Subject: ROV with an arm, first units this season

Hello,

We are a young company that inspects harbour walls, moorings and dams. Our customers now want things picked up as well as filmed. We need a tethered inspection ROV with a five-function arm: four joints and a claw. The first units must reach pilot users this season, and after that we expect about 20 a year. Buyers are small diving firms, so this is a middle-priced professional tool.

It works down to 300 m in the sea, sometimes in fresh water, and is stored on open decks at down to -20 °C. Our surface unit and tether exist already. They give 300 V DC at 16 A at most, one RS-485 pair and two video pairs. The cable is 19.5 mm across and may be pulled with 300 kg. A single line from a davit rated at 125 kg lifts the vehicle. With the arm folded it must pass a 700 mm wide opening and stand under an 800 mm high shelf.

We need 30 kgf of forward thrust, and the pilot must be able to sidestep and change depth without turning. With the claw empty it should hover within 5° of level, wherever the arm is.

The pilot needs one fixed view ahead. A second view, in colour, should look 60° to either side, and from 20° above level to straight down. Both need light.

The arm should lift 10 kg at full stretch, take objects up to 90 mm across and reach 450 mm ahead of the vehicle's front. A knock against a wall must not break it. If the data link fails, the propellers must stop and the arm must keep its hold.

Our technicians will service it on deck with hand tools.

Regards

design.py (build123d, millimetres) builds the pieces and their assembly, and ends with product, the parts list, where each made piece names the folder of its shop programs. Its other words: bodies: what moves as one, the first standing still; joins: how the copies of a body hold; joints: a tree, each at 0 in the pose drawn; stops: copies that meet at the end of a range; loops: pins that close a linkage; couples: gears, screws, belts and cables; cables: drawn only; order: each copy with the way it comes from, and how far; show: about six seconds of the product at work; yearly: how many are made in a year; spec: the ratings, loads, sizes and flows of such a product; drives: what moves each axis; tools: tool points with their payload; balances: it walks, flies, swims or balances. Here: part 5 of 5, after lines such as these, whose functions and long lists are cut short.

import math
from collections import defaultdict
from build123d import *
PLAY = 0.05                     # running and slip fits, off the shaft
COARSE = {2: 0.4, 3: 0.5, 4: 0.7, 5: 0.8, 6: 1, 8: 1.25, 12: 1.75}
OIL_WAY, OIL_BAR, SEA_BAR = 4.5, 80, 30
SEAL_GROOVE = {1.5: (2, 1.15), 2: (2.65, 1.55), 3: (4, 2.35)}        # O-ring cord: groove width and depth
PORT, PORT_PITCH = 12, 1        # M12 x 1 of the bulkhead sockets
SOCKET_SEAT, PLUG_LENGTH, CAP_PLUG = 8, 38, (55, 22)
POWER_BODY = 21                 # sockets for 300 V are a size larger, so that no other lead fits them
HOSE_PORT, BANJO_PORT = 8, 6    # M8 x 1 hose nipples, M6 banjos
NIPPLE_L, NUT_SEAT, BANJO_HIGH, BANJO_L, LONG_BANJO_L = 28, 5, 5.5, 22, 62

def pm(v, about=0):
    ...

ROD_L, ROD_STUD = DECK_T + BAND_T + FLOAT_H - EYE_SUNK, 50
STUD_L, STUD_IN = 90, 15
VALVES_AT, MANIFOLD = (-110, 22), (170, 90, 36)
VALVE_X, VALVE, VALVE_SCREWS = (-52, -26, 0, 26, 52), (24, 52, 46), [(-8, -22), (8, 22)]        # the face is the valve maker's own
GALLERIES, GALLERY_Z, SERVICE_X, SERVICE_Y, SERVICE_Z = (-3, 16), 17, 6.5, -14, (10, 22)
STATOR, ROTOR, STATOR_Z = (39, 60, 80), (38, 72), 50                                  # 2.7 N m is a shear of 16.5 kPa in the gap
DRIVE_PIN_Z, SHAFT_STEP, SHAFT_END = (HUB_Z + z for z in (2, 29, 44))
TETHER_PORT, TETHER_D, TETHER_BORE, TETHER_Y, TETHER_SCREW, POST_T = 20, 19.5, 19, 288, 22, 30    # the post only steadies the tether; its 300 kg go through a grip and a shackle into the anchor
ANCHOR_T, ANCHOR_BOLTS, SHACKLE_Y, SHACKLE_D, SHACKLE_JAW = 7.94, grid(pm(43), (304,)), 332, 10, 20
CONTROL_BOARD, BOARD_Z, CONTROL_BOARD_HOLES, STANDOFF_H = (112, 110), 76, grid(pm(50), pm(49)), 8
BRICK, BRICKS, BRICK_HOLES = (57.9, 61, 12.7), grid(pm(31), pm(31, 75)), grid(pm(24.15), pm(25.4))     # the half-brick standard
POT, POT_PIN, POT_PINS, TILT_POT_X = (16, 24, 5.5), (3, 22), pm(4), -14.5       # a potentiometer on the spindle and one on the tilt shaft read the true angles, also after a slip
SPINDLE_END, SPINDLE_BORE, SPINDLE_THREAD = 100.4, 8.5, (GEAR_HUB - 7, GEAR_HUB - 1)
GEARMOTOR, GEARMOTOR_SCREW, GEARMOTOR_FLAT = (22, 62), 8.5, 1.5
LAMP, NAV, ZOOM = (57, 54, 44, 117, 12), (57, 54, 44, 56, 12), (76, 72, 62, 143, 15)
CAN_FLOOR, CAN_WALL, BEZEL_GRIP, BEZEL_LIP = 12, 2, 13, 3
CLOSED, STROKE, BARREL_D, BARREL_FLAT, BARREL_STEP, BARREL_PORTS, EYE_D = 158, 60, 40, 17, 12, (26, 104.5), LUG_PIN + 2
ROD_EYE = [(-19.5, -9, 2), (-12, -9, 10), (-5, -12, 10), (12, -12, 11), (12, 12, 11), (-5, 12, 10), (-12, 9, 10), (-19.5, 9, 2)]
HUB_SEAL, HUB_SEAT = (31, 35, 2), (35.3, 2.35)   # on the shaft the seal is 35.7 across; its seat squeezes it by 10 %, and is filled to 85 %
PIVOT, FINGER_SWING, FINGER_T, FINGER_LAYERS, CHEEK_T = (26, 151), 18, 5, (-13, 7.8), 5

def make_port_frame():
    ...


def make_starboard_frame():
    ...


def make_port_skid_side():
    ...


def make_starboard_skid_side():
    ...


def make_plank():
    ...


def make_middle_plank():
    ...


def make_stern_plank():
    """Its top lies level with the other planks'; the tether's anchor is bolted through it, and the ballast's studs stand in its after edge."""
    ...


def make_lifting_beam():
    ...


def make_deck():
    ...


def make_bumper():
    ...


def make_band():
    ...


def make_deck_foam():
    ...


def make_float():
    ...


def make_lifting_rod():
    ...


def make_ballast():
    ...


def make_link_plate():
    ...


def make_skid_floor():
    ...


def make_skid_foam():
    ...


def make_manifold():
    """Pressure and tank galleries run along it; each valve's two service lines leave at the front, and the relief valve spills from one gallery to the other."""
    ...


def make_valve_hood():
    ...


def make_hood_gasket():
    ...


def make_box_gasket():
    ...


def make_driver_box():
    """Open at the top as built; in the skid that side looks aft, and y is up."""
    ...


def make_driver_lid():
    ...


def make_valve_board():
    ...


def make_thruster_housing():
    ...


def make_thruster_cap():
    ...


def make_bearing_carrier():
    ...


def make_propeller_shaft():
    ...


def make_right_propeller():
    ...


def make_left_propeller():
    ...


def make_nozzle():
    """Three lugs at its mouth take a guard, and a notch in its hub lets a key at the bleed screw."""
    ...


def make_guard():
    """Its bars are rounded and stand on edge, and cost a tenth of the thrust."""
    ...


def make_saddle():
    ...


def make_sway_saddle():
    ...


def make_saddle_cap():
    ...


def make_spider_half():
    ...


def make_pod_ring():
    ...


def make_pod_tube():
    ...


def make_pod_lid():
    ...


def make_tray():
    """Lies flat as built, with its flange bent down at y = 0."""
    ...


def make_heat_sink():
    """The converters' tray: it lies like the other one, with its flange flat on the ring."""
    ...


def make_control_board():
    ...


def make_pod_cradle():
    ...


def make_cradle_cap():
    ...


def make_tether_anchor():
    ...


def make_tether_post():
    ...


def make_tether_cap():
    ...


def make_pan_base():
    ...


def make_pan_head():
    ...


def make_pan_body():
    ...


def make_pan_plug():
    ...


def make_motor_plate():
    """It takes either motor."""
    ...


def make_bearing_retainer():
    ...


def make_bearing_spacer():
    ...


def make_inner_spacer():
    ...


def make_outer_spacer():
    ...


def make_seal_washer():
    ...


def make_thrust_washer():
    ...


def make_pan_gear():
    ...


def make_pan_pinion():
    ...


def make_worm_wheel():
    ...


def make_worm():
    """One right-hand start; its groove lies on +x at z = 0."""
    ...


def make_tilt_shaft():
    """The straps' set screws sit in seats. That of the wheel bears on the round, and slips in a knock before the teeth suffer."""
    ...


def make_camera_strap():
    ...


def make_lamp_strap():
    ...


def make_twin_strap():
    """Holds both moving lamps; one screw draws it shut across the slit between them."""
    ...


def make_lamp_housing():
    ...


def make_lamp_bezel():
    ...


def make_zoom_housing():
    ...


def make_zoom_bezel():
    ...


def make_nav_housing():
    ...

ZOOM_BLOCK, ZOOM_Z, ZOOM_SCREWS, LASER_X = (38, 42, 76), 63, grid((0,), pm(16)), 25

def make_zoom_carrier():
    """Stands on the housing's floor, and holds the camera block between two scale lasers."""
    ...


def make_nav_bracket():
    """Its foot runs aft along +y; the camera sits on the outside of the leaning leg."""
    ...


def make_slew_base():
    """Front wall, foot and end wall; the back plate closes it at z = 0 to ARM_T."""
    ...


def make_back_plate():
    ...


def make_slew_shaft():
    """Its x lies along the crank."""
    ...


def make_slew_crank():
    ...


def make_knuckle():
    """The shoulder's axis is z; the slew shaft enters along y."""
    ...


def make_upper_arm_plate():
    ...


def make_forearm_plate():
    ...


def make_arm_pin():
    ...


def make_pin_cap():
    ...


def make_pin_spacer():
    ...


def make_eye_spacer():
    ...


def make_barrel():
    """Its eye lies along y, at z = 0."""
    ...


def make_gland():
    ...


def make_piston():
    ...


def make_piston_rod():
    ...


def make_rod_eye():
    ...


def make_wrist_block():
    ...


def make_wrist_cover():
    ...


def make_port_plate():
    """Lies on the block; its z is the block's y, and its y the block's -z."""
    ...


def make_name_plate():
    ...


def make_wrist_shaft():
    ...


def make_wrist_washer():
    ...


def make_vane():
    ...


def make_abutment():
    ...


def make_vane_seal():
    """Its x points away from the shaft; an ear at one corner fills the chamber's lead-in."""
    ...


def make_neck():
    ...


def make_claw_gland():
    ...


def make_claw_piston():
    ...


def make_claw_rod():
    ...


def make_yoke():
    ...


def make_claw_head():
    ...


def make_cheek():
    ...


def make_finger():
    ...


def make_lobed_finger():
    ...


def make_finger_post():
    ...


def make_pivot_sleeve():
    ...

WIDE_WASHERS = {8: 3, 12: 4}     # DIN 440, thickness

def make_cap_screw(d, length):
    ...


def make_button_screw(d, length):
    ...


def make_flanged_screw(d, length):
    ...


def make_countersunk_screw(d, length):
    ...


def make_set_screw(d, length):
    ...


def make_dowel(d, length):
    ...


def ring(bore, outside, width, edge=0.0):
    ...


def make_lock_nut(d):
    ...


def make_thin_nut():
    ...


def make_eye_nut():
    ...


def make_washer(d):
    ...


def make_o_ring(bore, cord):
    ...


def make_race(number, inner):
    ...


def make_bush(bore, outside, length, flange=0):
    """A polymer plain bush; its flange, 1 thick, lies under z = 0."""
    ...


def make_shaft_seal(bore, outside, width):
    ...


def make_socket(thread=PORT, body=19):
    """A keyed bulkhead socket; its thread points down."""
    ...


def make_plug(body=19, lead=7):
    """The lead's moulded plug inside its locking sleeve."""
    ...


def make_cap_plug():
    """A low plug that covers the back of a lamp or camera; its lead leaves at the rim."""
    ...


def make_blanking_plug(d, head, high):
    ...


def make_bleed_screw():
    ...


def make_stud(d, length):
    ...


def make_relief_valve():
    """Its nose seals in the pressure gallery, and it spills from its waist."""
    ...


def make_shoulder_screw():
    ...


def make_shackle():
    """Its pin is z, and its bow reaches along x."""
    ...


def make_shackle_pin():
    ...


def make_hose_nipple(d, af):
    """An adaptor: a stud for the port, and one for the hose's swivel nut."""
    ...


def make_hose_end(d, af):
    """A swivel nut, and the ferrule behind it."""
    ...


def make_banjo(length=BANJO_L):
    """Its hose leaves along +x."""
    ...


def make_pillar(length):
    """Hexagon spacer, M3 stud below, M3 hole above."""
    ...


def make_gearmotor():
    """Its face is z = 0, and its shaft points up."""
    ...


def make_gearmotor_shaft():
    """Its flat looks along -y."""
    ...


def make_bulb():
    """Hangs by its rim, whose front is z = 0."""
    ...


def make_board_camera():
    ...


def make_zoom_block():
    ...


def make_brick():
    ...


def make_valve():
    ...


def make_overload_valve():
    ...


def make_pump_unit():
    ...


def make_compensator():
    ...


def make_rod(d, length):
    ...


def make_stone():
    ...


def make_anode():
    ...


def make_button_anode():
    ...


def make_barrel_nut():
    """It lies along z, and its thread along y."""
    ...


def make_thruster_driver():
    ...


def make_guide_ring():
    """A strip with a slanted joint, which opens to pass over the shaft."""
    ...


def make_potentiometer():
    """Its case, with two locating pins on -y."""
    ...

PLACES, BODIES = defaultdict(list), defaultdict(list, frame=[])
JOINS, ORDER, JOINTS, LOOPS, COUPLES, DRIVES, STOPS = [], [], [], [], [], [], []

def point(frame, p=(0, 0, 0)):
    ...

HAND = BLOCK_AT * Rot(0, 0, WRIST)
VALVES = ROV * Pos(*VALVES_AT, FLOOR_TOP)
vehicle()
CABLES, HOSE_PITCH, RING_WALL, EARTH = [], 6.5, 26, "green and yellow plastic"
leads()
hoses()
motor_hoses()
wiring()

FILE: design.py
# ---------------------------------------------------------------- the list of pieces
def thread(male, d, pitch, z0, z1, x=0, y=0):
    return {"male": male, "d": d, "pitch": pitch, "from": [x, y, z0], "to": [x, y, z1]}


def made(material, finish, *names, threads=()):
    return {n: {"folder": n.lower().replace(" ", "_"), "material": material, "finish": finish, **({"threads": list(threads)} if threads else {})} for n in names}


def bought(name, what, finish, material, grams, *threads):
    return {name: {"bought": what, "finish": finish, "material": material, "grams": grams, **({"threads": list(threads)} if threads else {})}}


STANDARDS = {"Cap screw": "ISO4762", "Button screw": "ISO7380", "Countersunk screw": "ISO10642", "Set screw": "ISO4026", "Dowel": "ISO2338", "Lock nut": "ISO7040", "Thin nut": "ISO4035",
             "Washer": "ISO7089", "Standoff": "STANDOFF", "Stud": "ROD"}
ALUMINIUM, STAINLESS, BRONZE, ACETAL = "aluminium 6061-T6", "stainless steel 316", "phosphor bronze", "acetal (POM)"
ANODISED, BRIGHT, BLACK, WHITE = "#1e1e20 anodised", "stainless steel", "#1b1c1e plastic", "#eef0ea plastic"

def standard_parts():
    """Screws, nuts, pins, O-rings, bearings."""
    parts = {}
    for name in PLACES:
        kind, _, size = name.rpartition(" ")
        if kind in STANDARDS:
            parts[name] = {"bought": f"{STANDARDS[kind]} {size}", "finish": BRIGHT, "material": STAINLESS}
        elif kind == "Flanged screw":
            d, length = map(int, size[1:].split("x"))
            parts[name] = {"bought": f"flanged button head screw {size}, ISO 7380-2, A4", "finish": BRIGHT, "material": STAINLESS, "threads": [thread(True, d, COARSE[d], 0, -length)]}
        elif kind == "O-ring":
            parts[name] = {"bought": f"ORING {size}", "finish": "black rubber", "material": "rubber NBR"}
        elif kind.startswith("Bearing ") and size == "ring":
            parts[name] = {"bought": f"BEARING {kind.split()[1]}"}
        elif kind in ("Bush", "Flanged bush"):
            parts[name] = {"bought": f"polymer plain {name.lower()}", "finish": "#c9b978 plastic", "material": ACETAL}
        elif kind == "Cable bush":
            parts[name] = {"bought": f"nylon cable bushing {size}", "finish": "black plastic", "material": "PA6"}
        elif kind == "Shaft seal":
            parts[name] = {"bought": f"pressure lip seal {size}, 40 bar", "finish": "black rubber", "material": "rubber NBR"}     # its lip is PTFE
        elif kind == "Pillar":
            length = int(size.split("x")[1])
            parts[name] = {"bought": f"hexagon spacer {size}, male and female", "finish": "brass", "material": "brass C360",
                           "threads": [thread(True, 3, 0.5, 0, -6), thread(False, 3, 0.5, length, length - 6)]}
    return parts


def geared(name, ratio):
    what = f"geared DC motor 22 mm, {ratio}:1, 24 V 6 W"
    return {**bought(name, what, "steel", "steel C45", 115, *[thread(False, 2, 0.4, 0, -5, x) for x in pm(GEARMOTOR_SCREW)]), **bought(f"{name} shaft", what, "steel", "steel C45", 3)}


def bezel_threads(size):
    return thread(True, size[1], 1, size[3] - BEZEL_GRIP, size[3] - SEAL_GROOVE[1.5][1]), thread(False, size[1], 1, -BEZEL_GRIP, -1)


PORT_STUD, BRICK_THREADS = thread(True, PORT, PORT_PITCH, 0, -10), [thread(False, 3, 0.5, 0, BRICK[2], *p) for p in BRICK_HOLES]
PIECES = {
    **made("PP", WHITE, "Port frame", "Starboard frame", "Plank", "Middle plank", "Deck", "Port skid side", "Starboard skid side", "Skid floor"),
    **made("HDPE", BLACK, "Bumper", "Saddle", "Sway saddle", "Saddle cap", "Spider half", "Pod cradle", "Cradle cap", "Tether post", "Tether cap"),
    # All foam is rigid PVC of 250 kg/m3 for 30 bar, painted over a glass skin
    **made("foam", "#f2dc1e paint", "Float"),
    **made("foam", "#1f2123 paint", "Band", "Deck foam", "Skid foam"),
    **made("PA12", BLACK, "Nozzle", "Guard", "Right propeller", "Left propeller", "Zoom carrier"),
    **made("rubber NBR", "black rubber", "Hood gasket", "Box gasket", "Vane seal"),
    **made("FR4", "green plastic", "Control board", "Valve board"),
    **made("aluminium 5052-H32", "aluminium", "Tray", "Motor plate"),
    **made(ALUMINIUM, "#d8d6cc paint", "Driver box"),
    **made(ALUMINIUM, "aluminium", "Bearing carrier", "Heat sink"),
    **made(ALUMINIUM, "#7d8284 paint", "Pod ring", "Pod tube", "Pod lid"),
    **made(ALUMINIUM, ANODISED, "Driver lid", "Manifold", "Valve hood", "Camera strap", "Lamp strap", "Twin strap", "Slew base", "Back plate", "Knuckle", "Upper arm plate", "Forearm plate",
           "Wrist block", "Wrist cover", "Port plate", "Neck", "Claw head", "Cheek", "Finger", "Lobed finger", "Slew crank", "Thruster housing", "Thruster cap", "Finger post",
           "Stern plank", "Lifting beam"),
    **made(ALUMINIUM, ANODISED, "Barrel", threads=[thread(False, 28, 1, 118, 126)]),
    **made(ALUMINIUM, ANODISED, "Gland", threads=[thread(True, 28, 1, 118.5, 124)]),
    **made(STAINLESS, BRIGHT, "Lifting rod", threads=[thread(True, 12, 1.75, -ROD_STUD, -3), thread(True, 12, 1.75, ROD_L + 3, ROD_L + 20)]),
    **made(STAINLESS, BRIGHT, "Ballast", "Link plate", "Name plate", "Pan head", "Pan body", "Pan plug", "Worm", "Pan pinion", "Tilt shaft", "Nav bracket", "Slew shaft", "Arm pin", "Pin cap",
           "Tether anchor", "Bearing retainer", "Bearing spacer", "Inner spacer", "Outer spacer", "Seal washer"),
    **made(STAINLESS, BRIGHT, "Propeller shaft", threads=[thread(True, 8, 1.25, SHAFT_STEP + 2, SHAFT_END)]),
    **made(STAINLESS, BRIGHT, "Pan base", threads=[thread(True, 14, 1, *SPINDLE_THREAD)]),
    **made(STAINLESS, BRIGHT, "Lamp housing", threads=bezel_threads(LAMP)[:1]),
    **made(STAINLESS, BRIGHT, "Nav housing", threads=bezel_threads(NAV)[:1]),
    **made(STAINLESS, BRIGHT, "Zoom housing", threads=bezel_threads(ZOOM)[:1]),
    **made(STAINLESS, BRIGHT, "Lamp bezel", threads=bezel_threads(LAMP)[1:]),
    **made(STAINLESS, BRIGHT, "Zoom bezel", threads=bezel_threads(ZOOM)[1:]),
    **made(STAINLESS, BRIGHT, "Piston rod", threads=[thread(True, 10, 1, 26, 38), thread(True, 10, 1, 140.5, 150.5)]),
    **made(STAINLESS, BRIGHT, "Claw rod", threads=[thread(True, 5, 0.8, 19, 26.4), thread(True, 5, 0.8, 131.6, 137)]),
    **made(STAINLESS, BRIGHT, "Rod eye", threads=[{"male": False, "d": 10, "pitch": 1, "from": [ROD_EYE[0][0], 0, 0], "to": [-EYE_D / 2, 0, 0]}]),
    **made(STAINLESS, BRIGHT, "Yoke", threads=[thread(False, 5, 0.8, 0, 8)]),
    **made(STAINLESS, BRIGHT, "Wrist shaft", threads=[thread(False, 18, 1, 114, 125)]),
    **made(BRONZE, "bronze", "Pan gear", "Worm wheel", "Vane", "Abutment"),
    **made(BRONZE, "bronze", "Piston", threads=[thread(False, 10, 1, 22, 40)]),
    **made(BRONZE, "bronze", "Claw gland", threads=[thread(True, 18, 1, 115, 123.5)]),
    **made(BRONZE, "bronze", "Claw piston", threads=[thread(False, 5, 0.8, 16.3, 28)]),
    **made(ACETAL, BLACK, "Pin spacer", "Eye spacer", "Thrust washer", "Wrist washer", "Pivot sleeve"),
    **standard_parts(),
    "Cover screw M6x20": {"bought": "ISO4762 M6x20 A4-80", "finish": BRIGHT, "material": STAINLESS},
    "Rim ring": {"bought": "ORING 42x2", "finish": "#b5482f rubber", "material": "silicone"},
    **bought("Thruster stator", "frameless brushless motor 60 x 80, 300 V 800 W, with Hall sensors", "copper", "copper", 850),
    **bought("Thruster rotor", "frameless brushless motor 60 x 80, 300 V 800 W, with Hall sensors", "steel", "steel C45", 517),
    **bought("Thruster driver", "potted pressure-tolerant brushless driver 300 V 5 A, reversing, RS-485 with timeout, 24 V logic", "black plastic", "PBT-GF30 V0", 70),
    **bought("Potentiometer", "hollow-shaft potentiometer 10 k, 12 bore, 24 x 5.5, with locating pins", "black plastic", "PBT-GF30 V0", 4),
    **bought("Potentiometer rotor", "hollow-shaft potentiometer 10 k, 12 bore, 24 x 5.5, with locating pins", "black plastic", "PBT-GF30 V0", 1),
    **geared("Pan motor", 370),
    **geared("Tilt motor", 72),
    **bought("Socket", "underwater bulkhead socket M12x1, keyed, 12 ways, 600 V 5 A, with O-ring", BRIGHT, STAINLESS, 32, PORT_STUD, thread(True, 16, 1, SOCKET_SEAT, SOCKET_SEAT + 12)),
    **bought("Plug", "moulded underwater plug, keyed, 12 ways, 600 V 5 A, with locking sleeve", "#d23c1e plastic", ACETAL, 30, thread(False, 16, 1, 0, 12)),
    **bought("Cap plug", "moulded right-angle underwater plug, keyed, 12 ways, 600 V 5 A, with locking ring", "#d23c1e plastic", ACETAL, 60, thread(False, 16, 1, SOCKET_SEAT, SOCKET_SEAT + 12)),
    **bought("Power socket", "underwater bulkhead socket M12x1, large shell, keyed, 8 ways, 600 V 10 A, with O-ring", BRIGHT, STAINLESS, 38, PORT_STUD,
             thread(True, POWER_BODY - 3, 1, SOCKET_SEAT, SOCKET_SEAT + 12)),
    **bought("Power plug", "moulded underwater plug, large shell, keyed, 8 ways, 600 V 10 A, with locking sleeve", "#d23c1e plastic", ACETAL, 34, thread(False, POWER_BODY - 3, 1, 0, 12)),
    **bought("Tether socket", "underwater bulkhead socket M20x1.5, keyed, 600 V 20 A, with O-ring", BRIGHT, STAINLESS, 85, thread(True, TETHER_PORT, 1.5, 0, -10), thread(True, 23, 1, SOCKET_SEAT, SOCKET_SEAT + 12)),
    **bought("Tether plug", "moulded tether plug, keyed, 600 V 20 A, with locking sleeve", "#d23c1e plastic", ACETAL, 70, thread(False, 23, 1, 0, 12)),
    **bought("Depth sensor", "piezoresistive pressure sensor 40 bar, 4 to 20 mA, 0.1 %, M12x1", BRIGHT, STAINLESS, 45, thread(True, PORT, PORT_PITCH, 0, -7)),
    **bought("Vacuum plug", "hexagon plug M12x1 with O-ring", BRIGHT, STAINLESS, 18, thread(True, PORT, PORT_PITCH, 0, -7)),
    **bought("Relief valve", "cartridge relief valve 80 bar, M12x1, with seals", BRIGHT, STAINLESS, 55, PORT_STUD),
    **bought("Gallery plug", "hexagon plug M12x1 with O-ring", BRIGHT, STAINLESS, 18, thread(True, PORT, PORT_PITCH, 0, -7)),
    **bought("Port plug", "hexagon plug M6 with O-ring", BRIGHT, STAINLESS, 3, thread(True, 6, 1, 0, -7)),
    **bought("Bleed screw", "hexagon socket plug M6 with O-ring", BRIGHT, STAINLESS, 3, thread(True, BANJO_PORT, 1, 0, -7)),
    **bought("Anode", "zinc anode on a sealing plug M12x1", "zinc steel", "zinc", 100, thread(True, PORT, PORT_PITCH, 0, -9)),
    **bought("Button anode", "zinc button anode 18 x 6 on an M6 stud", "zinc steel", "zinc", 12, thread(True, 6, 1, 0, -5)),
    **bought("Leak probe", "water ingress probe", "black plastic", "ABS", 3),
    **bought("Converter", "half-brick DC-DC converter 300 V to 24 V 200 W, with current limit", "black plastic", ALUMINIUM, 115, *BRICK_THREADS),
    **bought("Fuse block", "distribution block 400 V 20 A, with 8 fuses and input filter", "grey plastic", "PA6-GF30 V0", 90, *BRICK_THREADS),
    **bought("Halogen bulb", "halogen capsule bulb 24 V 75 W, in a GY6.35 holder with a 46 mm reflector", "#fff3d6 plastic", "glass", 40),
    **bought("Board camera", "monochrome board camera 12 V 2 W, 3.6 mm lens", "black plastic", "ABS", 40),
    **bought("Zoom camera", "colour block camera 12 V 4 W, 10x zoom", "black plastic", "ABS", 160, *[thread(False, 2, 0.4, 0, 5, *p) for p in ZOOM_SCREWS]),
    **bought("Scale laser", "laser module 1 mW, 5 V 35 mA, 6 x 22", "brass", "brass C360", 4),
    **bought("Lamp window", "toughened borosilicate sight glass 52.8 x 12", "clear", "glass", 59),
    **bought("Zoom window", "toughened borosilicate sight glass 70.8 x 15", "clear", "glass", 132),
    **bought("Valve", "miniature 4/3 solenoid valve for a manifold, 100 bar 1 l/min, 24 V 7 W, with pilot checks, throttle and port seals", "steel", "steel C45", 290),
    **bought("Overload valve", "sandwich plate for the miniature valve, with two port relief valves 90 bar 2 l/min, two make-up checks and port seals", "aluminium", ALUMINIUM, 75),
    **bought("Pump unit", "submersible hydraulic power unit 300 V 500 W, 80 bar 2.5 l/min, with driver, filter and moulded lead", ANODISED, ALUMINIUM, 6200),
    **bought("Compensator", "spring-loaded oil compensator 0.4 l, 0.5 bar, with fill coupling", BLACK, ACETAL, 1100),
    **bought("Hose nipple", "straight male stud adaptor M8x1, 200 bar, with seal", BRIGHT, STAINLESS, 7, thread(True, HOSE_PORT, 1, 0, -8), thread(True, HOSE_PORT, 1, NUT_SEAT, NUT_SEAT + 6)),
    **bought("Supply nipple", "straight male stud adaptor M12x1, 200 bar, with seal", BRIGHT, STAINLESS, 15, thread(True, PORT, PORT_PITCH, 0, -8), thread(True, PORT, PORT_PITCH, NUT_SEAT, NUT_SEAT + 6)),
    **bought("Hose end", "swaged hose end with swivel nut M8x1, DN3, 200 bar", BRIGHT, STAINLESS, 8, thread(False, HOSE_PORT, 1, 0, 6)),
    **bought("Supply hose end", "swaged hose end with swivel nut M12x1, DN5, 200 bar", BRIGHT, STAINLESS, 17, thread(False, PORT, PORT_PITCH, 0, 6)),
    **bought("Hub seal", "square-section seal 31x35x2, NBR 90", "black rubber", "rubber NBR", 0.5),
    "Guide ring": {"bought": "split polymer guide ring 32x29x4", "finish": "#c9b978 plastic", "material": ACETAL, "grams": 0.8, "flexible": True},
    **bought("Rod wiper", "rod wiper 12x18x3", "black rubber", "rubber NBR", 0.5),
    **bought("Barrel nut M6", "barrel nut M6, 10 x 20, A4", BRIGHT, STAINLESS, 10, {"male": False, "d": 6, "pitch": 1, "from": [0, -5, 0], "to": [0, 5, 0]}),
    **bought("Plastics screw 4x16", "thread-forming screw for plastics 4 x 16, A4", BRIGHT, STAINLESS, 1.8, thread(True, 4, -1.46, 0, -16)),
    **bought("Banjo", "swaged banjo hose end M6, DN3, 200 bar, with seals", BRIGHT, STAINLESS, 12, thread(True, BANJO_PORT, 1, 0, -6)),
    **bought("Long banjo", "swaged banjo hose end M6 with long stem, DN3, 200 bar, with seals", BRIGHT, STAINLESS, 22, thread(True, BANJO_PORT, 1, 0, -6)),
    **bought("Shoulder screw", "shoulder screw ISO 7379 8x55, A4-70", BRIGHT, STAINLESS, 29, thread(True, 6, 1, -55, -66)),
    **bought("Shackle", "D shackle 10 mm with screw pin, 600 kg", BRIGHT, STAINLESS, 90, thread(False, SHACKLE_D, 1.5, -SHACKLE_JAW / 2, -SHACKLE_JAW / 2 - SHACKLE_D)),
    **bought("Shackle pin", "D shackle 10 mm with screw pin, 600 kg", BRIGHT, STAINLESS, 38, thread(True, SHACKLE_D, 1.5, -SHACKLE_JAW / 2, -SHACKLE_JAW / 2 - SHACKLE_D)),
    **bought("Toothed lock washer", "toothed lock washer DIN 6797 3.2", BRIGHT, STAINLESS, 0.1),
    **bought("Earth lug", "crimp ring terminal M3 for the earth wire", "brass", "brass C260", 0.2),
    **bought("Thick washer M6", "thick washer DIN 7349 6.4x17x3", BRIGHT, STAINLESS, 4.6),
    **bought("Wide washer M8", "wide washer DIN 440 9x28x3", BRIGHT, STAINLESS, 13),
    **bought("Wide washer M12", "wide washer DIN 440 13.5x44x4", BRIGHT, STAINLESS, 44),
    **bought("Eye nut M12", "eye nut DIN 582 M12, 340 kg", BRIGHT, STAINLESS, 160, thread(False, 12, 1.75, 0, 14)),
    "Stone": {"bought": "stone from the sea bed", "prop": True, "finish": "#c4b183 plastic", "material": "stone", "grams": 200},
}

if __name__ == "__main__":
    def copies(name, piece):
        return [place * piece for place in PLACES[name]]

    assembly = Compound(children=[
        *copies("Port frame", make_port_frame()),  # Port frame
        *copies("Starboard frame", make_starboard_frame()),  # Starboard frame
        *copies("Plank", make_plank()),  # Plank
        *copies("Middle plank", make_middle_plank()),  # Middle plank
        *copies("Deck", make_deck()),  # Deck
        *copies("Port skid side", make_port_skid_side()),  # Port skid side
        *copies("Starboard skid side", make_starboard_skid_side()),  # Starboard skid side
        *copies("Skid floor", make_skid_floor()),  # Skid floor
        *copies("Bumper", make_bumper()),  # Bumper
        *copies("Saddle", make_saddle()),  # Saddle
        *copies("Sway saddle", make_sway_saddle()),  # Sway saddle
        *copies("Saddle cap", make_saddle_cap()),  # Saddle cap
        *copies("Spider half", make_spider_half()),  # Spider half
        *copies("Pod cradle", make_pod_cradle()),  # Pod cradle
        *copies("Cradle cap", make_cradle_cap()),  # Cradle cap
        *copies("Tether post", make_tether_post()),  # Tether post
        *copies("Tether cap", make_tether_cap()),  # Tether cap
        *copies("Float", make_float()),  # Float
        *copies("Band", make_band()),  # Band
        *copies("Deck foam", make_deck_foam()),  # Deck foam
        *copies("Skid foam", make_skid_foam()),  # Skid foam
        *copies("Nozzle", make_nozzle()),  # Nozzle
        *copies("Guard", make_guard()),  # Guard
        *copies("Right propeller", make_right_propeller()),  # Right propeller
        *copies("Left propeller", make_left_propeller()),  # Left propeller
        *copies("Zoom carrier", make_zoom_carrier()),  # Zoom carrier
        *copies("Hood gasket", make_hood_gasket()),  # Hood gasket
        *copies("Box gasket", make_box_gasket()),  # Box gasket
        *copies("Vane seal", make_vane_seal()),  # Vane seal
        *copies("Control board", make_control_board()),  # Control board
        *copies("Valve board", make_valve_board()),  # Valve board
        *copies("Tray", make_tray()),  # Tray
        *copies("Motor plate", make_motor_plate()),  # Motor plate
        *copies("Driver box", make_driver_box()),  # Driver box
        *copies("Bearing carrier", make_bearing_carrier()),  # Bearing carrier
        *copies("Heat sink", make_heat_sink()),  # Heat sink
        *copies("Pod ring", make_pod_ring()),  # Pod ring
        *copies("Pod tube", make_pod_tube()),  # Pod tube
        *copies("Pod lid", make_pod_lid()),  # Pod lid
        *copies("Driver lid", make_driver_lid()),  # Driver lid
        *copies("Manifold", make_manifold()),  # Manifold
        *copies("Valve hood", make_valve_hood()),  # Valve hood
        *copies("Camera strap", make_camera_strap()),  # Camera strap
        *copies("Lamp strap", make_lamp_strap()),  # Lamp strap
        *copies("Twin strap", make_twin_strap()),  # Twin strap
        *copies("Slew base", make_slew_base()),  # Slew base
        *copies("Back plate", make_back_plate()),  # Back plate
        *copies("Knuckle", make_knuckle()),  # Knuckle
        *copies("Upper arm plate", make_upper_arm_plate()),  # Upper arm plate
        *copies("Forearm plate", make_forearm_plate()),  # Forearm plate
        *copies("Wrist block", make_wrist_block()),  # Wrist block
        *copies("Wrist cover", make_wrist_cover()),  # Wrist cover
        *copies("Port plate", make_port_plate()),  # Port plate
        *copies("Neck", make_neck()),  # Neck
        *copies("Claw head", make_claw_head()),  # Claw head
        *copies("Cheek", make_cheek()),  # Cheek
        *copies("Finger", make_finger()),  # Finger
        *copies("Lobed finger", make_lobed_finger()),  # Lobed finger
        *copies("Slew crank", make_slew_crank()),  # Slew crank
        *copies("Thruster housing", make_thruster_housing()),  # Thruster housing
        *copies("Thruster cap", make_thruster_cap()),  # Thruster cap
        *copies("Finger post", make_finger_post()),  # Finger post
        *copies("Stern plank", make_stern_plank()),  # Stern plank
        *copies("Lifting beam", make_lifting_beam()),  # Lifting beam
        *copies("Barrel", make_barrel()),  # Barrel
        *copies("Gland", make_gland()),  # Gland
        *copies("Lifting rod", make_lifting_rod()),  # Lifting rod
        *copies("Ballast", make_ballast()),  # Ballast
        *copies("Link plate", make_link_plate()),  # Link plate
        *copies("Name plate", make_name_plate()),  # Name plate
        *copies("Pan head", make_pan_head()),  # Pan head
        *copies("Pan body", make_pan_body()),  # Pan body
        *copies("Pan plug", make_pan_plug()),  # Pan plug
        *copies("Worm", make_worm()),  # Worm
        *copies("Pan pinion", make_pan_pinion()),  # Pan pinion
        *copies("Tilt shaft", make_tilt_shaft()),  # Tilt shaft
        *copies("Nav bracket", make_nav_bracket()),  # Nav bracket
        *copies("Slew shaft", make_slew_shaft()),  # Slew shaft
        *copies("Arm pin", make_arm_pin()),  # Arm pin
        *copies("Pin cap", make_pin_cap()),  # Pin cap
        *copies("Tether anchor", make_tether_anchor()),  # Tether anchor
        *copies("Bearing retainer", make_bearing_retainer()),  # Bearing retainer
        *copies("Bearing spacer", make_bearing_spacer()),  # Bearing spacer
        *copies("Inner spacer", make_inner_spacer()),  # Inner spacer
        *copies("Outer spacer", make_outer_spacer()),  # Outer spacer
        *copies("Seal washer", make_seal_washer()),  # Seal washer
        *copies("Propeller shaft", make_propeller_shaft()),  # Propeller shaft
        *copies("Pan base", make_pan_base()),  # Pan base
        *copies("Lamp housing", make_lamp_housing()),  # Lamp housing
        *copies("Nav housing", make_nav_housing()),  # Nav housing
        *copies("Zoom housing", make_zoom_housing()),  # Zoom housing
        *copies("Lamp bezel", make_lamp_bezel()),  # Lamp bezel
        *copies("Zoom bezel", make_zoom_bezel()),  # Zoom bezel
        *copies("Piston rod", make_piston_rod()),  # Piston rod
        *copies("Claw rod", make_claw_rod()),  # Claw rod
        *copies("Rod eye", make_rod_eye()),  # Rod eye
        *copies("Yoke", make_yoke()),  # Yoke
        *copies("Wrist shaft", make_wrist_shaft()),  # Wrist shaft
        *copies("Pan gear", make_pan_gear()),  # Pan gear
        *copies("Worm wheel", make_worm_wheel()),  # Worm wheel
        *copies("Vane", make_vane()),  # Vane
        *copies("Abutment", make_abutment()),  # Abutment
        *copies("Piston", make_piston()),  # Piston
        *copies("Claw gland", make_claw_gland()),  # Claw gland
        *copies("Claw piston", make_claw_piston()),  # Claw piston
        *copies("Pin spacer", make_pin_spacer()),  # Pin spacer
        *copies("Eye spacer", make_eye_spacer()),  # Eye spacer
        *copies("Thrust washer", make_thrust_washer()),  # Thrust washer
        *copies("Wrist washer", make_wrist_washer()),  # Wrist washer
        *copies("Pivot sleeve", make_pivot_sleeve()),  # Pivot sleeve
        *copies("Washer M8", make_washer(8)),  # Washer M8
        *copies("Cap screw M8x40", make_cap_screw(8, 40)),  # Cap screw M8x40
        *copies("Cap screw M8x55", make_cap_screw(8, 55)),  # Cap screw M8x55
        *copies("Cap screw M8x45", make_cap_screw(8, 45)),  # Cap screw M8x45
        *copies("Cap screw M3x8", make_cap_screw(3, 8)),  # Cap screw M3x8
        *copies("Cap screw M3x14", make_cap_screw(3, 14)),  # Cap screw M3x14
        *copies("Cap screw M4x16", make_cap_screw(4, 16)),  # Cap screw M4x16
        *copies("O-ring 161x3", make_o_ring(161, 3)),  # O-ring 161x3
        *copies("Button screw M4x12", make_button_screw(4, 12)),  # Button screw M4x12
        *copies("Standoff M3x8", ring(3, 4.2, STANDOFF_H)),  # Standoff M3x8
        *copies("Cap screw M4x10", make_cap_screw(4, 10)),  # Cap screw M4x10
        *copies("Flanged screw M8x70", make_flanged_screw(8, 70)),  # Flanged screw M8x70
        *copies("Lock nut M8", make_lock_nut(8)),  # Lock nut M8
        *copies("Stud M8x90", make_stud(8, STUD_L)),  # Stud M8x90
        *copies("Washer M6", make_washer(6)),  # Washer M6
        *copies("Cap screw M6x50", make_cap_screw(6, 50)),  # Cap screw M6x50
        *copies("O-ring 58x2", make_o_ring(58, 2)),  # O-ring 58x2
        *copies("Bearing 6001 inner ring", make_race(6001, True)),  # Bearing 6001 inner ring
        *copies("Bearing 6001 outer ring", make_race(6001, False)),  # Bearing 6001 outer ring
        *copies("Bearing 6000 inner ring", make_race(6000, True)),  # Bearing 6000 inner ring
        *copies("Bearing 6000 outer ring", make_race(6000, False)),  # Bearing 6000 outer ring
        *copies("Cable bush 6x8x10", ring(6, 8, 10, 0.3)),  # Cable bush 6x8x10
        *copies("Countersunk screw M3x8", make_countersunk_screw(3, 8)),  # Countersunk screw M3x8
        *copies("Shaft seal 12x24x7", make_shaft_seal(12, 24, 7)),  # Shaft seal 12x24x7
        *copies("Dowel 3x24", make_dowel(3, 24)),  # Dowel 3x24
        *copies("Cap screw M4x12", make_cap_screw(4, 12)),  # Cap screw M4x12
        *copies("Flanged screw M6x40", make_flanged_screw(6, 40)),  # Flanged screw M6x40
        *copies("Cap screw M8x30", make_cap_screw(8, 30)),  # Cap screw M8x30
        *copies("O-ring 48x1.5", make_o_ring(48, 1.5)),  # O-ring 48x1.5
        *copies("Rim ring", make_o_ring(42, 2)),  # Rim ring
        *copies("Cap screw M4x18", make_cap_screw(4, 18)),  # Cap screw M4x18
        *copies("Lock nut M12", make_lock_nut(12)),  # Lock nut M12
        *copies("Cap screw M6x25", make_cap_screw(6, 25)),  # Cap screw M6x25
        *copies("Cap screw M6x30", make_cap_screw(6, 30)),  # Cap screw M6x30
        *copies("Lock nut M6", make_lock_nut(6)),  # Lock nut M6
        *copies("Cable bush 10x12x3", ring(10, 12, 3, 0.3)),  # Cable bush 10x12x3
        *copies("Cap screw M2x6", make_cap_screw(2, 6)),  # Cap screw M2x6
        *copies("Set screw M3x4", make_set_screw(3, 4)),  # Set screw M3x4
        *copies("Bearing 6804 inner ring", make_race(6804, True)),  # Bearing 6804 inner ring
        *copies("Bearing 6804 outer ring", make_race(6804, False)),  # Bearing 6804 outer ring
        *copies("Shaft seal 22x35x6", make_shaft_seal(22, 35, 6)),  # Shaft seal 22x35x6
        *copies("Bush 5x7x8", make_bush(5, 7, 8)),  # Bush 5x7x8
        *copies("Flanged bush 5x7x8", make_bush(5, 7, 8, 11)),  # Flanged bush 5x7x8
        *copies("O-ring 63x2", make_o_ring(63, 2)),  # O-ring 63x2
        *copies("Dowel 4x10", make_dowel(4, 10)),  # Dowel 4x10
        *copies("Set screw M4x4", make_set_screw(4, 4)),  # Set screw M4x4
        *copies("Thin nut M14x1", make_thin_nut()),  # Thin nut M14x1
        *copies("Pillar M3x30", make_pillar(30)),  # Pillar M3x30
        *copies("Pillar M3x65", make_pillar(65)),  # Pillar M3x65
        *copies("Countersunk screw M4x10", make_countersunk_screw(4, 10)),  # Countersunk screw M4x10
        *copies("Set screw M5x5", make_set_screw(5, 5)),  # Set screw M5x5
        *copies("Bearing 6801 inner ring", make_race(6801, True)),  # Bearing 6801 inner ring
        *copies("Bearing 6801 outer ring", make_race(6801, False)),  # Bearing 6801 outer ring
        *copies("Shaft seal 12x24x4", make_shaft_seal(12, 24, 4)),  # Shaft seal 12x24x4
        *copies("O-ring 46x2", make_o_ring(46, 2)),  # O-ring 46x2
        *copies("Countersunk screw M4x14", make_countersunk_screw(4, 14)),  # Countersunk screw M4x14
        *copies("Set screw M5x6", make_set_screw(5, 6)),  # Set screw M5x6
        *copies("Cap screw M2x8", make_cap_screw(2, 8)),  # Cap screw M2x8
        *copies("O-ring 66x1.5", make_o_ring(66, 1.5)),  # O-ring 66x1.5
        *copies("Cap screw M5x30", make_cap_screw(5, 30)),  # Cap screw M5x30
        *copies("Cap screw M6x35", make_cap_screw(6, 35)),  # Cap screw M6x35
        *copies("Cap screw M4x8", make_cap_screw(4, 8)),  # Cap screw M4x8
        *copies("Countersunk screw M6x35", make_countersunk_screw(6, 35)),  # Countersunk screw M6x35
        *copies("Cap screw M8x140", make_cap_screw(8, 140)),  # Cap screw M8x140
        *copies("Dowel 8x40", make_dowel(8, 40)),  # Dowel 8x40
        *copies("Set screw M4x5", make_set_screw(4, 5)),  # Set screw M4x5
        *copies("O-ring 21x2", make_o_ring(21, 2)),  # O-ring 21x2
        *copies("Bush 12x14x10", make_bush(12, 14, 10)),  # Bush 12x14x10
        *copies("O-ring 12x2", make_o_ring(12, 2)),  # O-ring 12x2
        *copies("Bush 12x14x16", make_bush(12, 14, 16)),  # Bush 12x14x16
        *copies("Bush 16x18x15", make_bush(16, 18, 15)),  # Bush 16x18x15
        *copies("Dowel 12x55", make_dowel(12, 55)),  # Dowel 12x55
        *copies("Flanged bush 25x28x10", make_bush(25, 28, 10, 34)),  # Flanged bush 25x28x10
        *copies("Cap screw M6x12", make_cap_screw(6, 12)),  # Cap screw M6x12
        *copies("Cap screw M8x35", make_cap_screw(8, 35)),  # Cap screw M8x35
        *copies("Cap screw M4x45", make_cap_screw(4, 45)),  # Cap screw M4x45
        *copies("Pillar M3x25", make_pillar(25)),  # Pillar M3x25
        *copies("Cap screw M3x6", make_cap_screw(3, 6)),  # Cap screw M3x6
        *copies("Cap screw M3x20", make_cap_screw(3, 20)),  # Cap screw M3x20
        *copies("Cap screw M8x120", make_cap_screw(8, 120)),  # Cap screw M8x120
        *copies("Button screw M8x40", make_button_screw(8, 40)),  # Button screw M8x40
        *copies("O-ring 13x1.5", make_o_ring(13, 1.5)),  # O-ring 13x1.5
        *copies("O-ring 7.5x1.5", make_o_ring(7.5, 1.5)),  # O-ring 7.5x1.5
        *copies("Dowel 4x20", make_dowel(4, 20)),  # Dowel 4x20
        *copies("O-ring 28x2", make_o_ring(28, 2)),  # O-ring 28x2
        *copies("Dowel 4x12", make_dowel(4, 12)),  # Dowel 4x12
        *copies("O-ring 60x1.5", make_o_ring(60, 1.5)),  # O-ring 60x1.5
        *copies("Flanged bush 28x32x20", make_bush(28, 32, 20, 38)),  # Flanged bush 28x32x20
        *copies("Cover screw M6x20", make_cap_screw(6, 20)),  # Cover screw M6x20
        *copies("Set screw M5x16", make_set_screw(5, 16)),  # Set screw M5x16
        *copies("Dowel 6x30", make_dowel(6, 30)),  # Dowel 6x30
        *copies("Button screw M6x6", make_button_screw(6, 6)),  # Button screw M6x6
        *copies("Flanged bush 16x18x8", make_bush(16, 18, 8, 24)),  # Flanged bush 16x18x8
        *copies("Button screw M6x20", make_button_screw(6, 20)),  # Button screw M6x20
        *copies("Set screw M4x10", make_set_screw(4, 10)),  # Set screw M4x10
        *copies("O-ring 6x1.5", make_o_ring(6, 1.5)),  # O-ring 6x1.5
        *copies("Cap screw M5x25", make_cap_screw(5, 25)),  # Cap screw M5x25
        *copies("Set screw M4x8", make_set_screw(4, 8)),  # Set screw M4x8
        *copies("Button screw M8x50", make_button_screw(8, 50)),  # Button screw M8x50
        *copies("Thruster stator", ring(STATOR[0], STATOR[1] - PLAY, STATOR[2], 0.5)),  # Thruster stator
        *copies("Thruster rotor", ring(15 + PLAY, *ROTOR, 0.3)),  # Thruster rotor
        *copies("Thruster driver", make_thruster_driver()),  # Thruster driver
        *copies("Potentiometer", make_potentiometer()),  # Potentiometer
        *copies("Potentiometer rotor", ring(12 - 0.02, POT[0], POT[2])),  # Potentiometer rotor
        *copies("Pan motor", make_gearmotor()),  # Pan motor
        *copies("Pan motor shaft", make_gearmotor_shaft()),  # Pan motor shaft
        *copies("Tilt motor", make_gearmotor()),  # Tilt motor
        *copies("Tilt motor shaft", make_gearmotor_shaft()),  # Tilt motor shaft
        *copies("Socket", make_socket()),  # Socket
        *copies("Plug", make_plug()),  # Plug
        *copies("Cap plug", make_cap_plug()),  # Cap plug
        *copies("Power socket", make_socket(PORT, POWER_BODY)),  # Power socket
        *copies("Power plug", make_plug(POWER_BODY)),  # Power plug
        *copies("Tether socket", make_socket(TETHER_PORT, 26)),  # Tether socket
        *copies("Tether plug", make_plug(26, TETHER_D)),  # Tether plug
        *copies("Depth sensor", make_blanking_plug(PORT, 17, 22)),  # Depth sensor
        *copies("Vacuum plug", make_blanking_plug(PORT, 14, 6)),  # Vacuum plug
        *copies("Relief valve", make_relief_valve()),  # Relief valve
        *copies("Gallery plug", make_blanking_plug(PORT, 14, 6)),  # Gallery plug
        *copies("Port plug", make_blanking_plug(6, 8, 3)),  # Port plug
        *copies("Bleed screw", make_bleed_screw()),  # Bleed screw
        *copies("Anode", make_anode()),  # Anode
        *copies("Button anode", make_button_anode()),  # Button anode
        *copies("Leak probe", make_rod(8, 30)),  # Leak probe
        *copies("Converter", make_brick()),  # Converter
        *copies("Fuse block", make_brick()),  # Fuse block
        *copies("Halogen bulb", make_bulb()),  # Halogen bulb
        *copies("Board camera", make_board_camera()),  # Board camera
        *copies("Zoom camera", make_zoom_block()),  # Zoom camera
        *copies("Scale laser", make_rod(6, 22)),  # Scale laser
        *copies("Lamp window", make_rod(LAMP[1] - 1.2, LAMP[4])),  # Lamp window
        *copies("Zoom window", make_rod(ZOOM[1] - 1.2, ZOOM[4])),  # Zoom window
        *copies("Valve", make_valve()),  # Valve
        *copies("Overload valve", make_overload_valve()),  # Overload valve
        *copies("Pump unit", make_pump_unit()),  # Pump unit

        *copies("Compensator", make_compensator()),  # Compensator
        *copies("Hose nipple", make_hose_nipple(HOSE_PORT, 11)),  # Hose nipple
        *copies("Supply nipple", make_hose_nipple(PORT, 14)),  # Supply nipple
        *copies("Hose end", make_hose_end(HOSE_PORT, 10)),  # Hose end
        *copies("Supply hose end", make_hose_end(PORT, 14)),  # Supply hose end
        *copies("Hub seal", ring(*HUB_SEAL)),  # Hub seal
        *copies("Guide ring", make_guide_ring()),  # Guide ring
        *copies("Rod wiper", ring(12, 18, 3, 0.3)),  # Rod wiper
        *copies("Barrel nut M6", make_barrel_nut()),  # Barrel nut M6
        *copies("Plastics screw 4x16", make_button_screw(4, 16)),  # Plastics screw 4x16
        *copies("Banjo", make_banjo()),  # Banjo
        *copies("Long banjo", make_banjo(LONG_BANJO_L)),  # Long banjo
        *copies("Shoulder screw", make_shoulder_screw()),  # Shoulder screw
        *copies("Shackle", make_shackle()),  # Shackle
        *copies("Shackle pin", make_shackle_pin()),  # Shackle pin
        *copies("Toothed lock washer", ring(3.2, 6, 0.8)),  # Toothed lock washer
        *copies("Earth lug", ring(3.2, 7, 0.8)),  # Earth lug
        *copies("Thick washer M6", ring(6.4, 17, 3)),  # Thick washer M6
        *copies("Wide washer M8", ring(9, 28, WIDE_WASHERS[8])),  # Wide washer M8
        *copies("Wide washer M12", ring(13.5, 44, WIDE_WASHERS[12])),  # Wide washer M12
        *copies("Eye nut M12", make_eye_nut()),  # Eye nut M12
        *copies("Stone", make_stone()),  # Stone
    ])

product = {
    "name": "Inspection ROV with five-function hydraulic arm",
    "yearly": 20,
    "pieces": PIECES,
    "bodies": dict(BODIES),
    "joins": JOINS,
    "joints": JOINTS,
    "loops": LOOPS,
    "couples": COUPLES,
    "stops": STOPS,
    "drives": DRIVES,
    "tools": [{"on": "Claw head-1", "at": point(HAND, (0, 0, PIVOT[1] + 60)), "payload_kg": 10}],
    "balances": True,
    # 300 V DC, 16 A: from the surface unit down the tether to the fuse block. The stop button at the surface cuts it; thrusters and pump stop, and the valves close and hold the arm.
    #   It is isolated and watched for leakage at the surface; the tether's earth core goes to studs in the pod, in each thruster's housing and cap, and in the valve driver's box.
    #   It feeds four thruster drivers (3.2 A each, by their leads; three phases and three Hall sensors each), the pump (1.7 A, by the skid's lead) and three converters.
    #   Only the large 8-way plugs carry it, and they all have one pinout: 300 V, return, earth, 24 V, ground, bus A, bus B, and the pump's command.
    # 24 V, 3 A: first converter, to the control board. Pan and tilt motors (two DRV8871, by one lead), depth sensor, the thruster drivers' logic, and by the skid's lead the
    #   valve board, whose MOSFETs switch ten coils of 0.3 A, three at a time.
    # 24 V, 6.3 A, twice: the other converters, for the fixed and the moving pair of lamps. A MOSFET on the control board switches each pair, and dims it by pulse width;
    #   it is off at power-up, and the controller keeps it off until the depth sensor reads 0.5 m, since the housings need the water to cool them.
    # 12 V, 0.5 A, and 5 V, 0.2 A: regulators on the control board, for both cameras, and for controller, leak probe, potentiometers and lasers (70 mA, through a MOSFET that is off at power-up),
    #   the depth sensor's 16-bit converter (16 mm a count), and the compass with the accelerometer and gyro that take pitch and roll out of its heading.
    # Signals: two video pairs up the tether, 0 to 5 V to the pump, and RS-485 from the surface to the control board. By a second bus it passes commands on to valve board and thruster drivers;
    #   it caps those of the thrusters together, to keep the vehicle below 16 A, and sends none of its own. A driver runs either way, and stands still at power-up, without its 24 V,
    #   or 0.2 s after the last command. The valve board then shuts its valves and stops the pump.
    "cables": CABLES,
    "order": ORDER,
    "show": [{"light": True, "move": {"pan": -35, "tilt": -30, "port surge": 1440, "starboard surge": -1440}, "seconds": 1.1},
             {"move": {"slew": -27, "shoulder": -24, "elbow": -36, "wrist": 80, "pan": -55, "tilt": -55, "heave": 1440}, "seconds": 1.5},
             {"move": {"shoulder": 12, "elbow": 14, "wrist": -5, "pan": 30, "tilt": -25, "sway": 1440}, "seconds": 1.5},
             {"move": {"claw": 6}, "seconds": 0.4},
             {"move": {"stone": 150, "tilt": -10}, "seconds": 0.6},
             {"move": {"claw": -10, "shoulder": -10, "elbow": -10, "pan": 0, "heave": 2880}, "seconds": 1}],
    "spec": {"grams": 98000, "size": [600, None, None], "volts": 300, "watts": 4800, "ip": 68,
             "loads": [{"in": "Pod tube-1", "bar": SEA_BAR}, {"in": "Barrel-1", "bar": OIL_BAR}],
             "flows": [{"of": "oil", "bar": OIL_BAR, "in": point(VALVES, (MANIFOLD[0] / 2 - 14, y, GALLERY_Z)), "out": point(VALVES, (VALVE_X[0], y, MANIFOLD[2] - 2)), "bore": 4} for y in GALLERIES]},
}
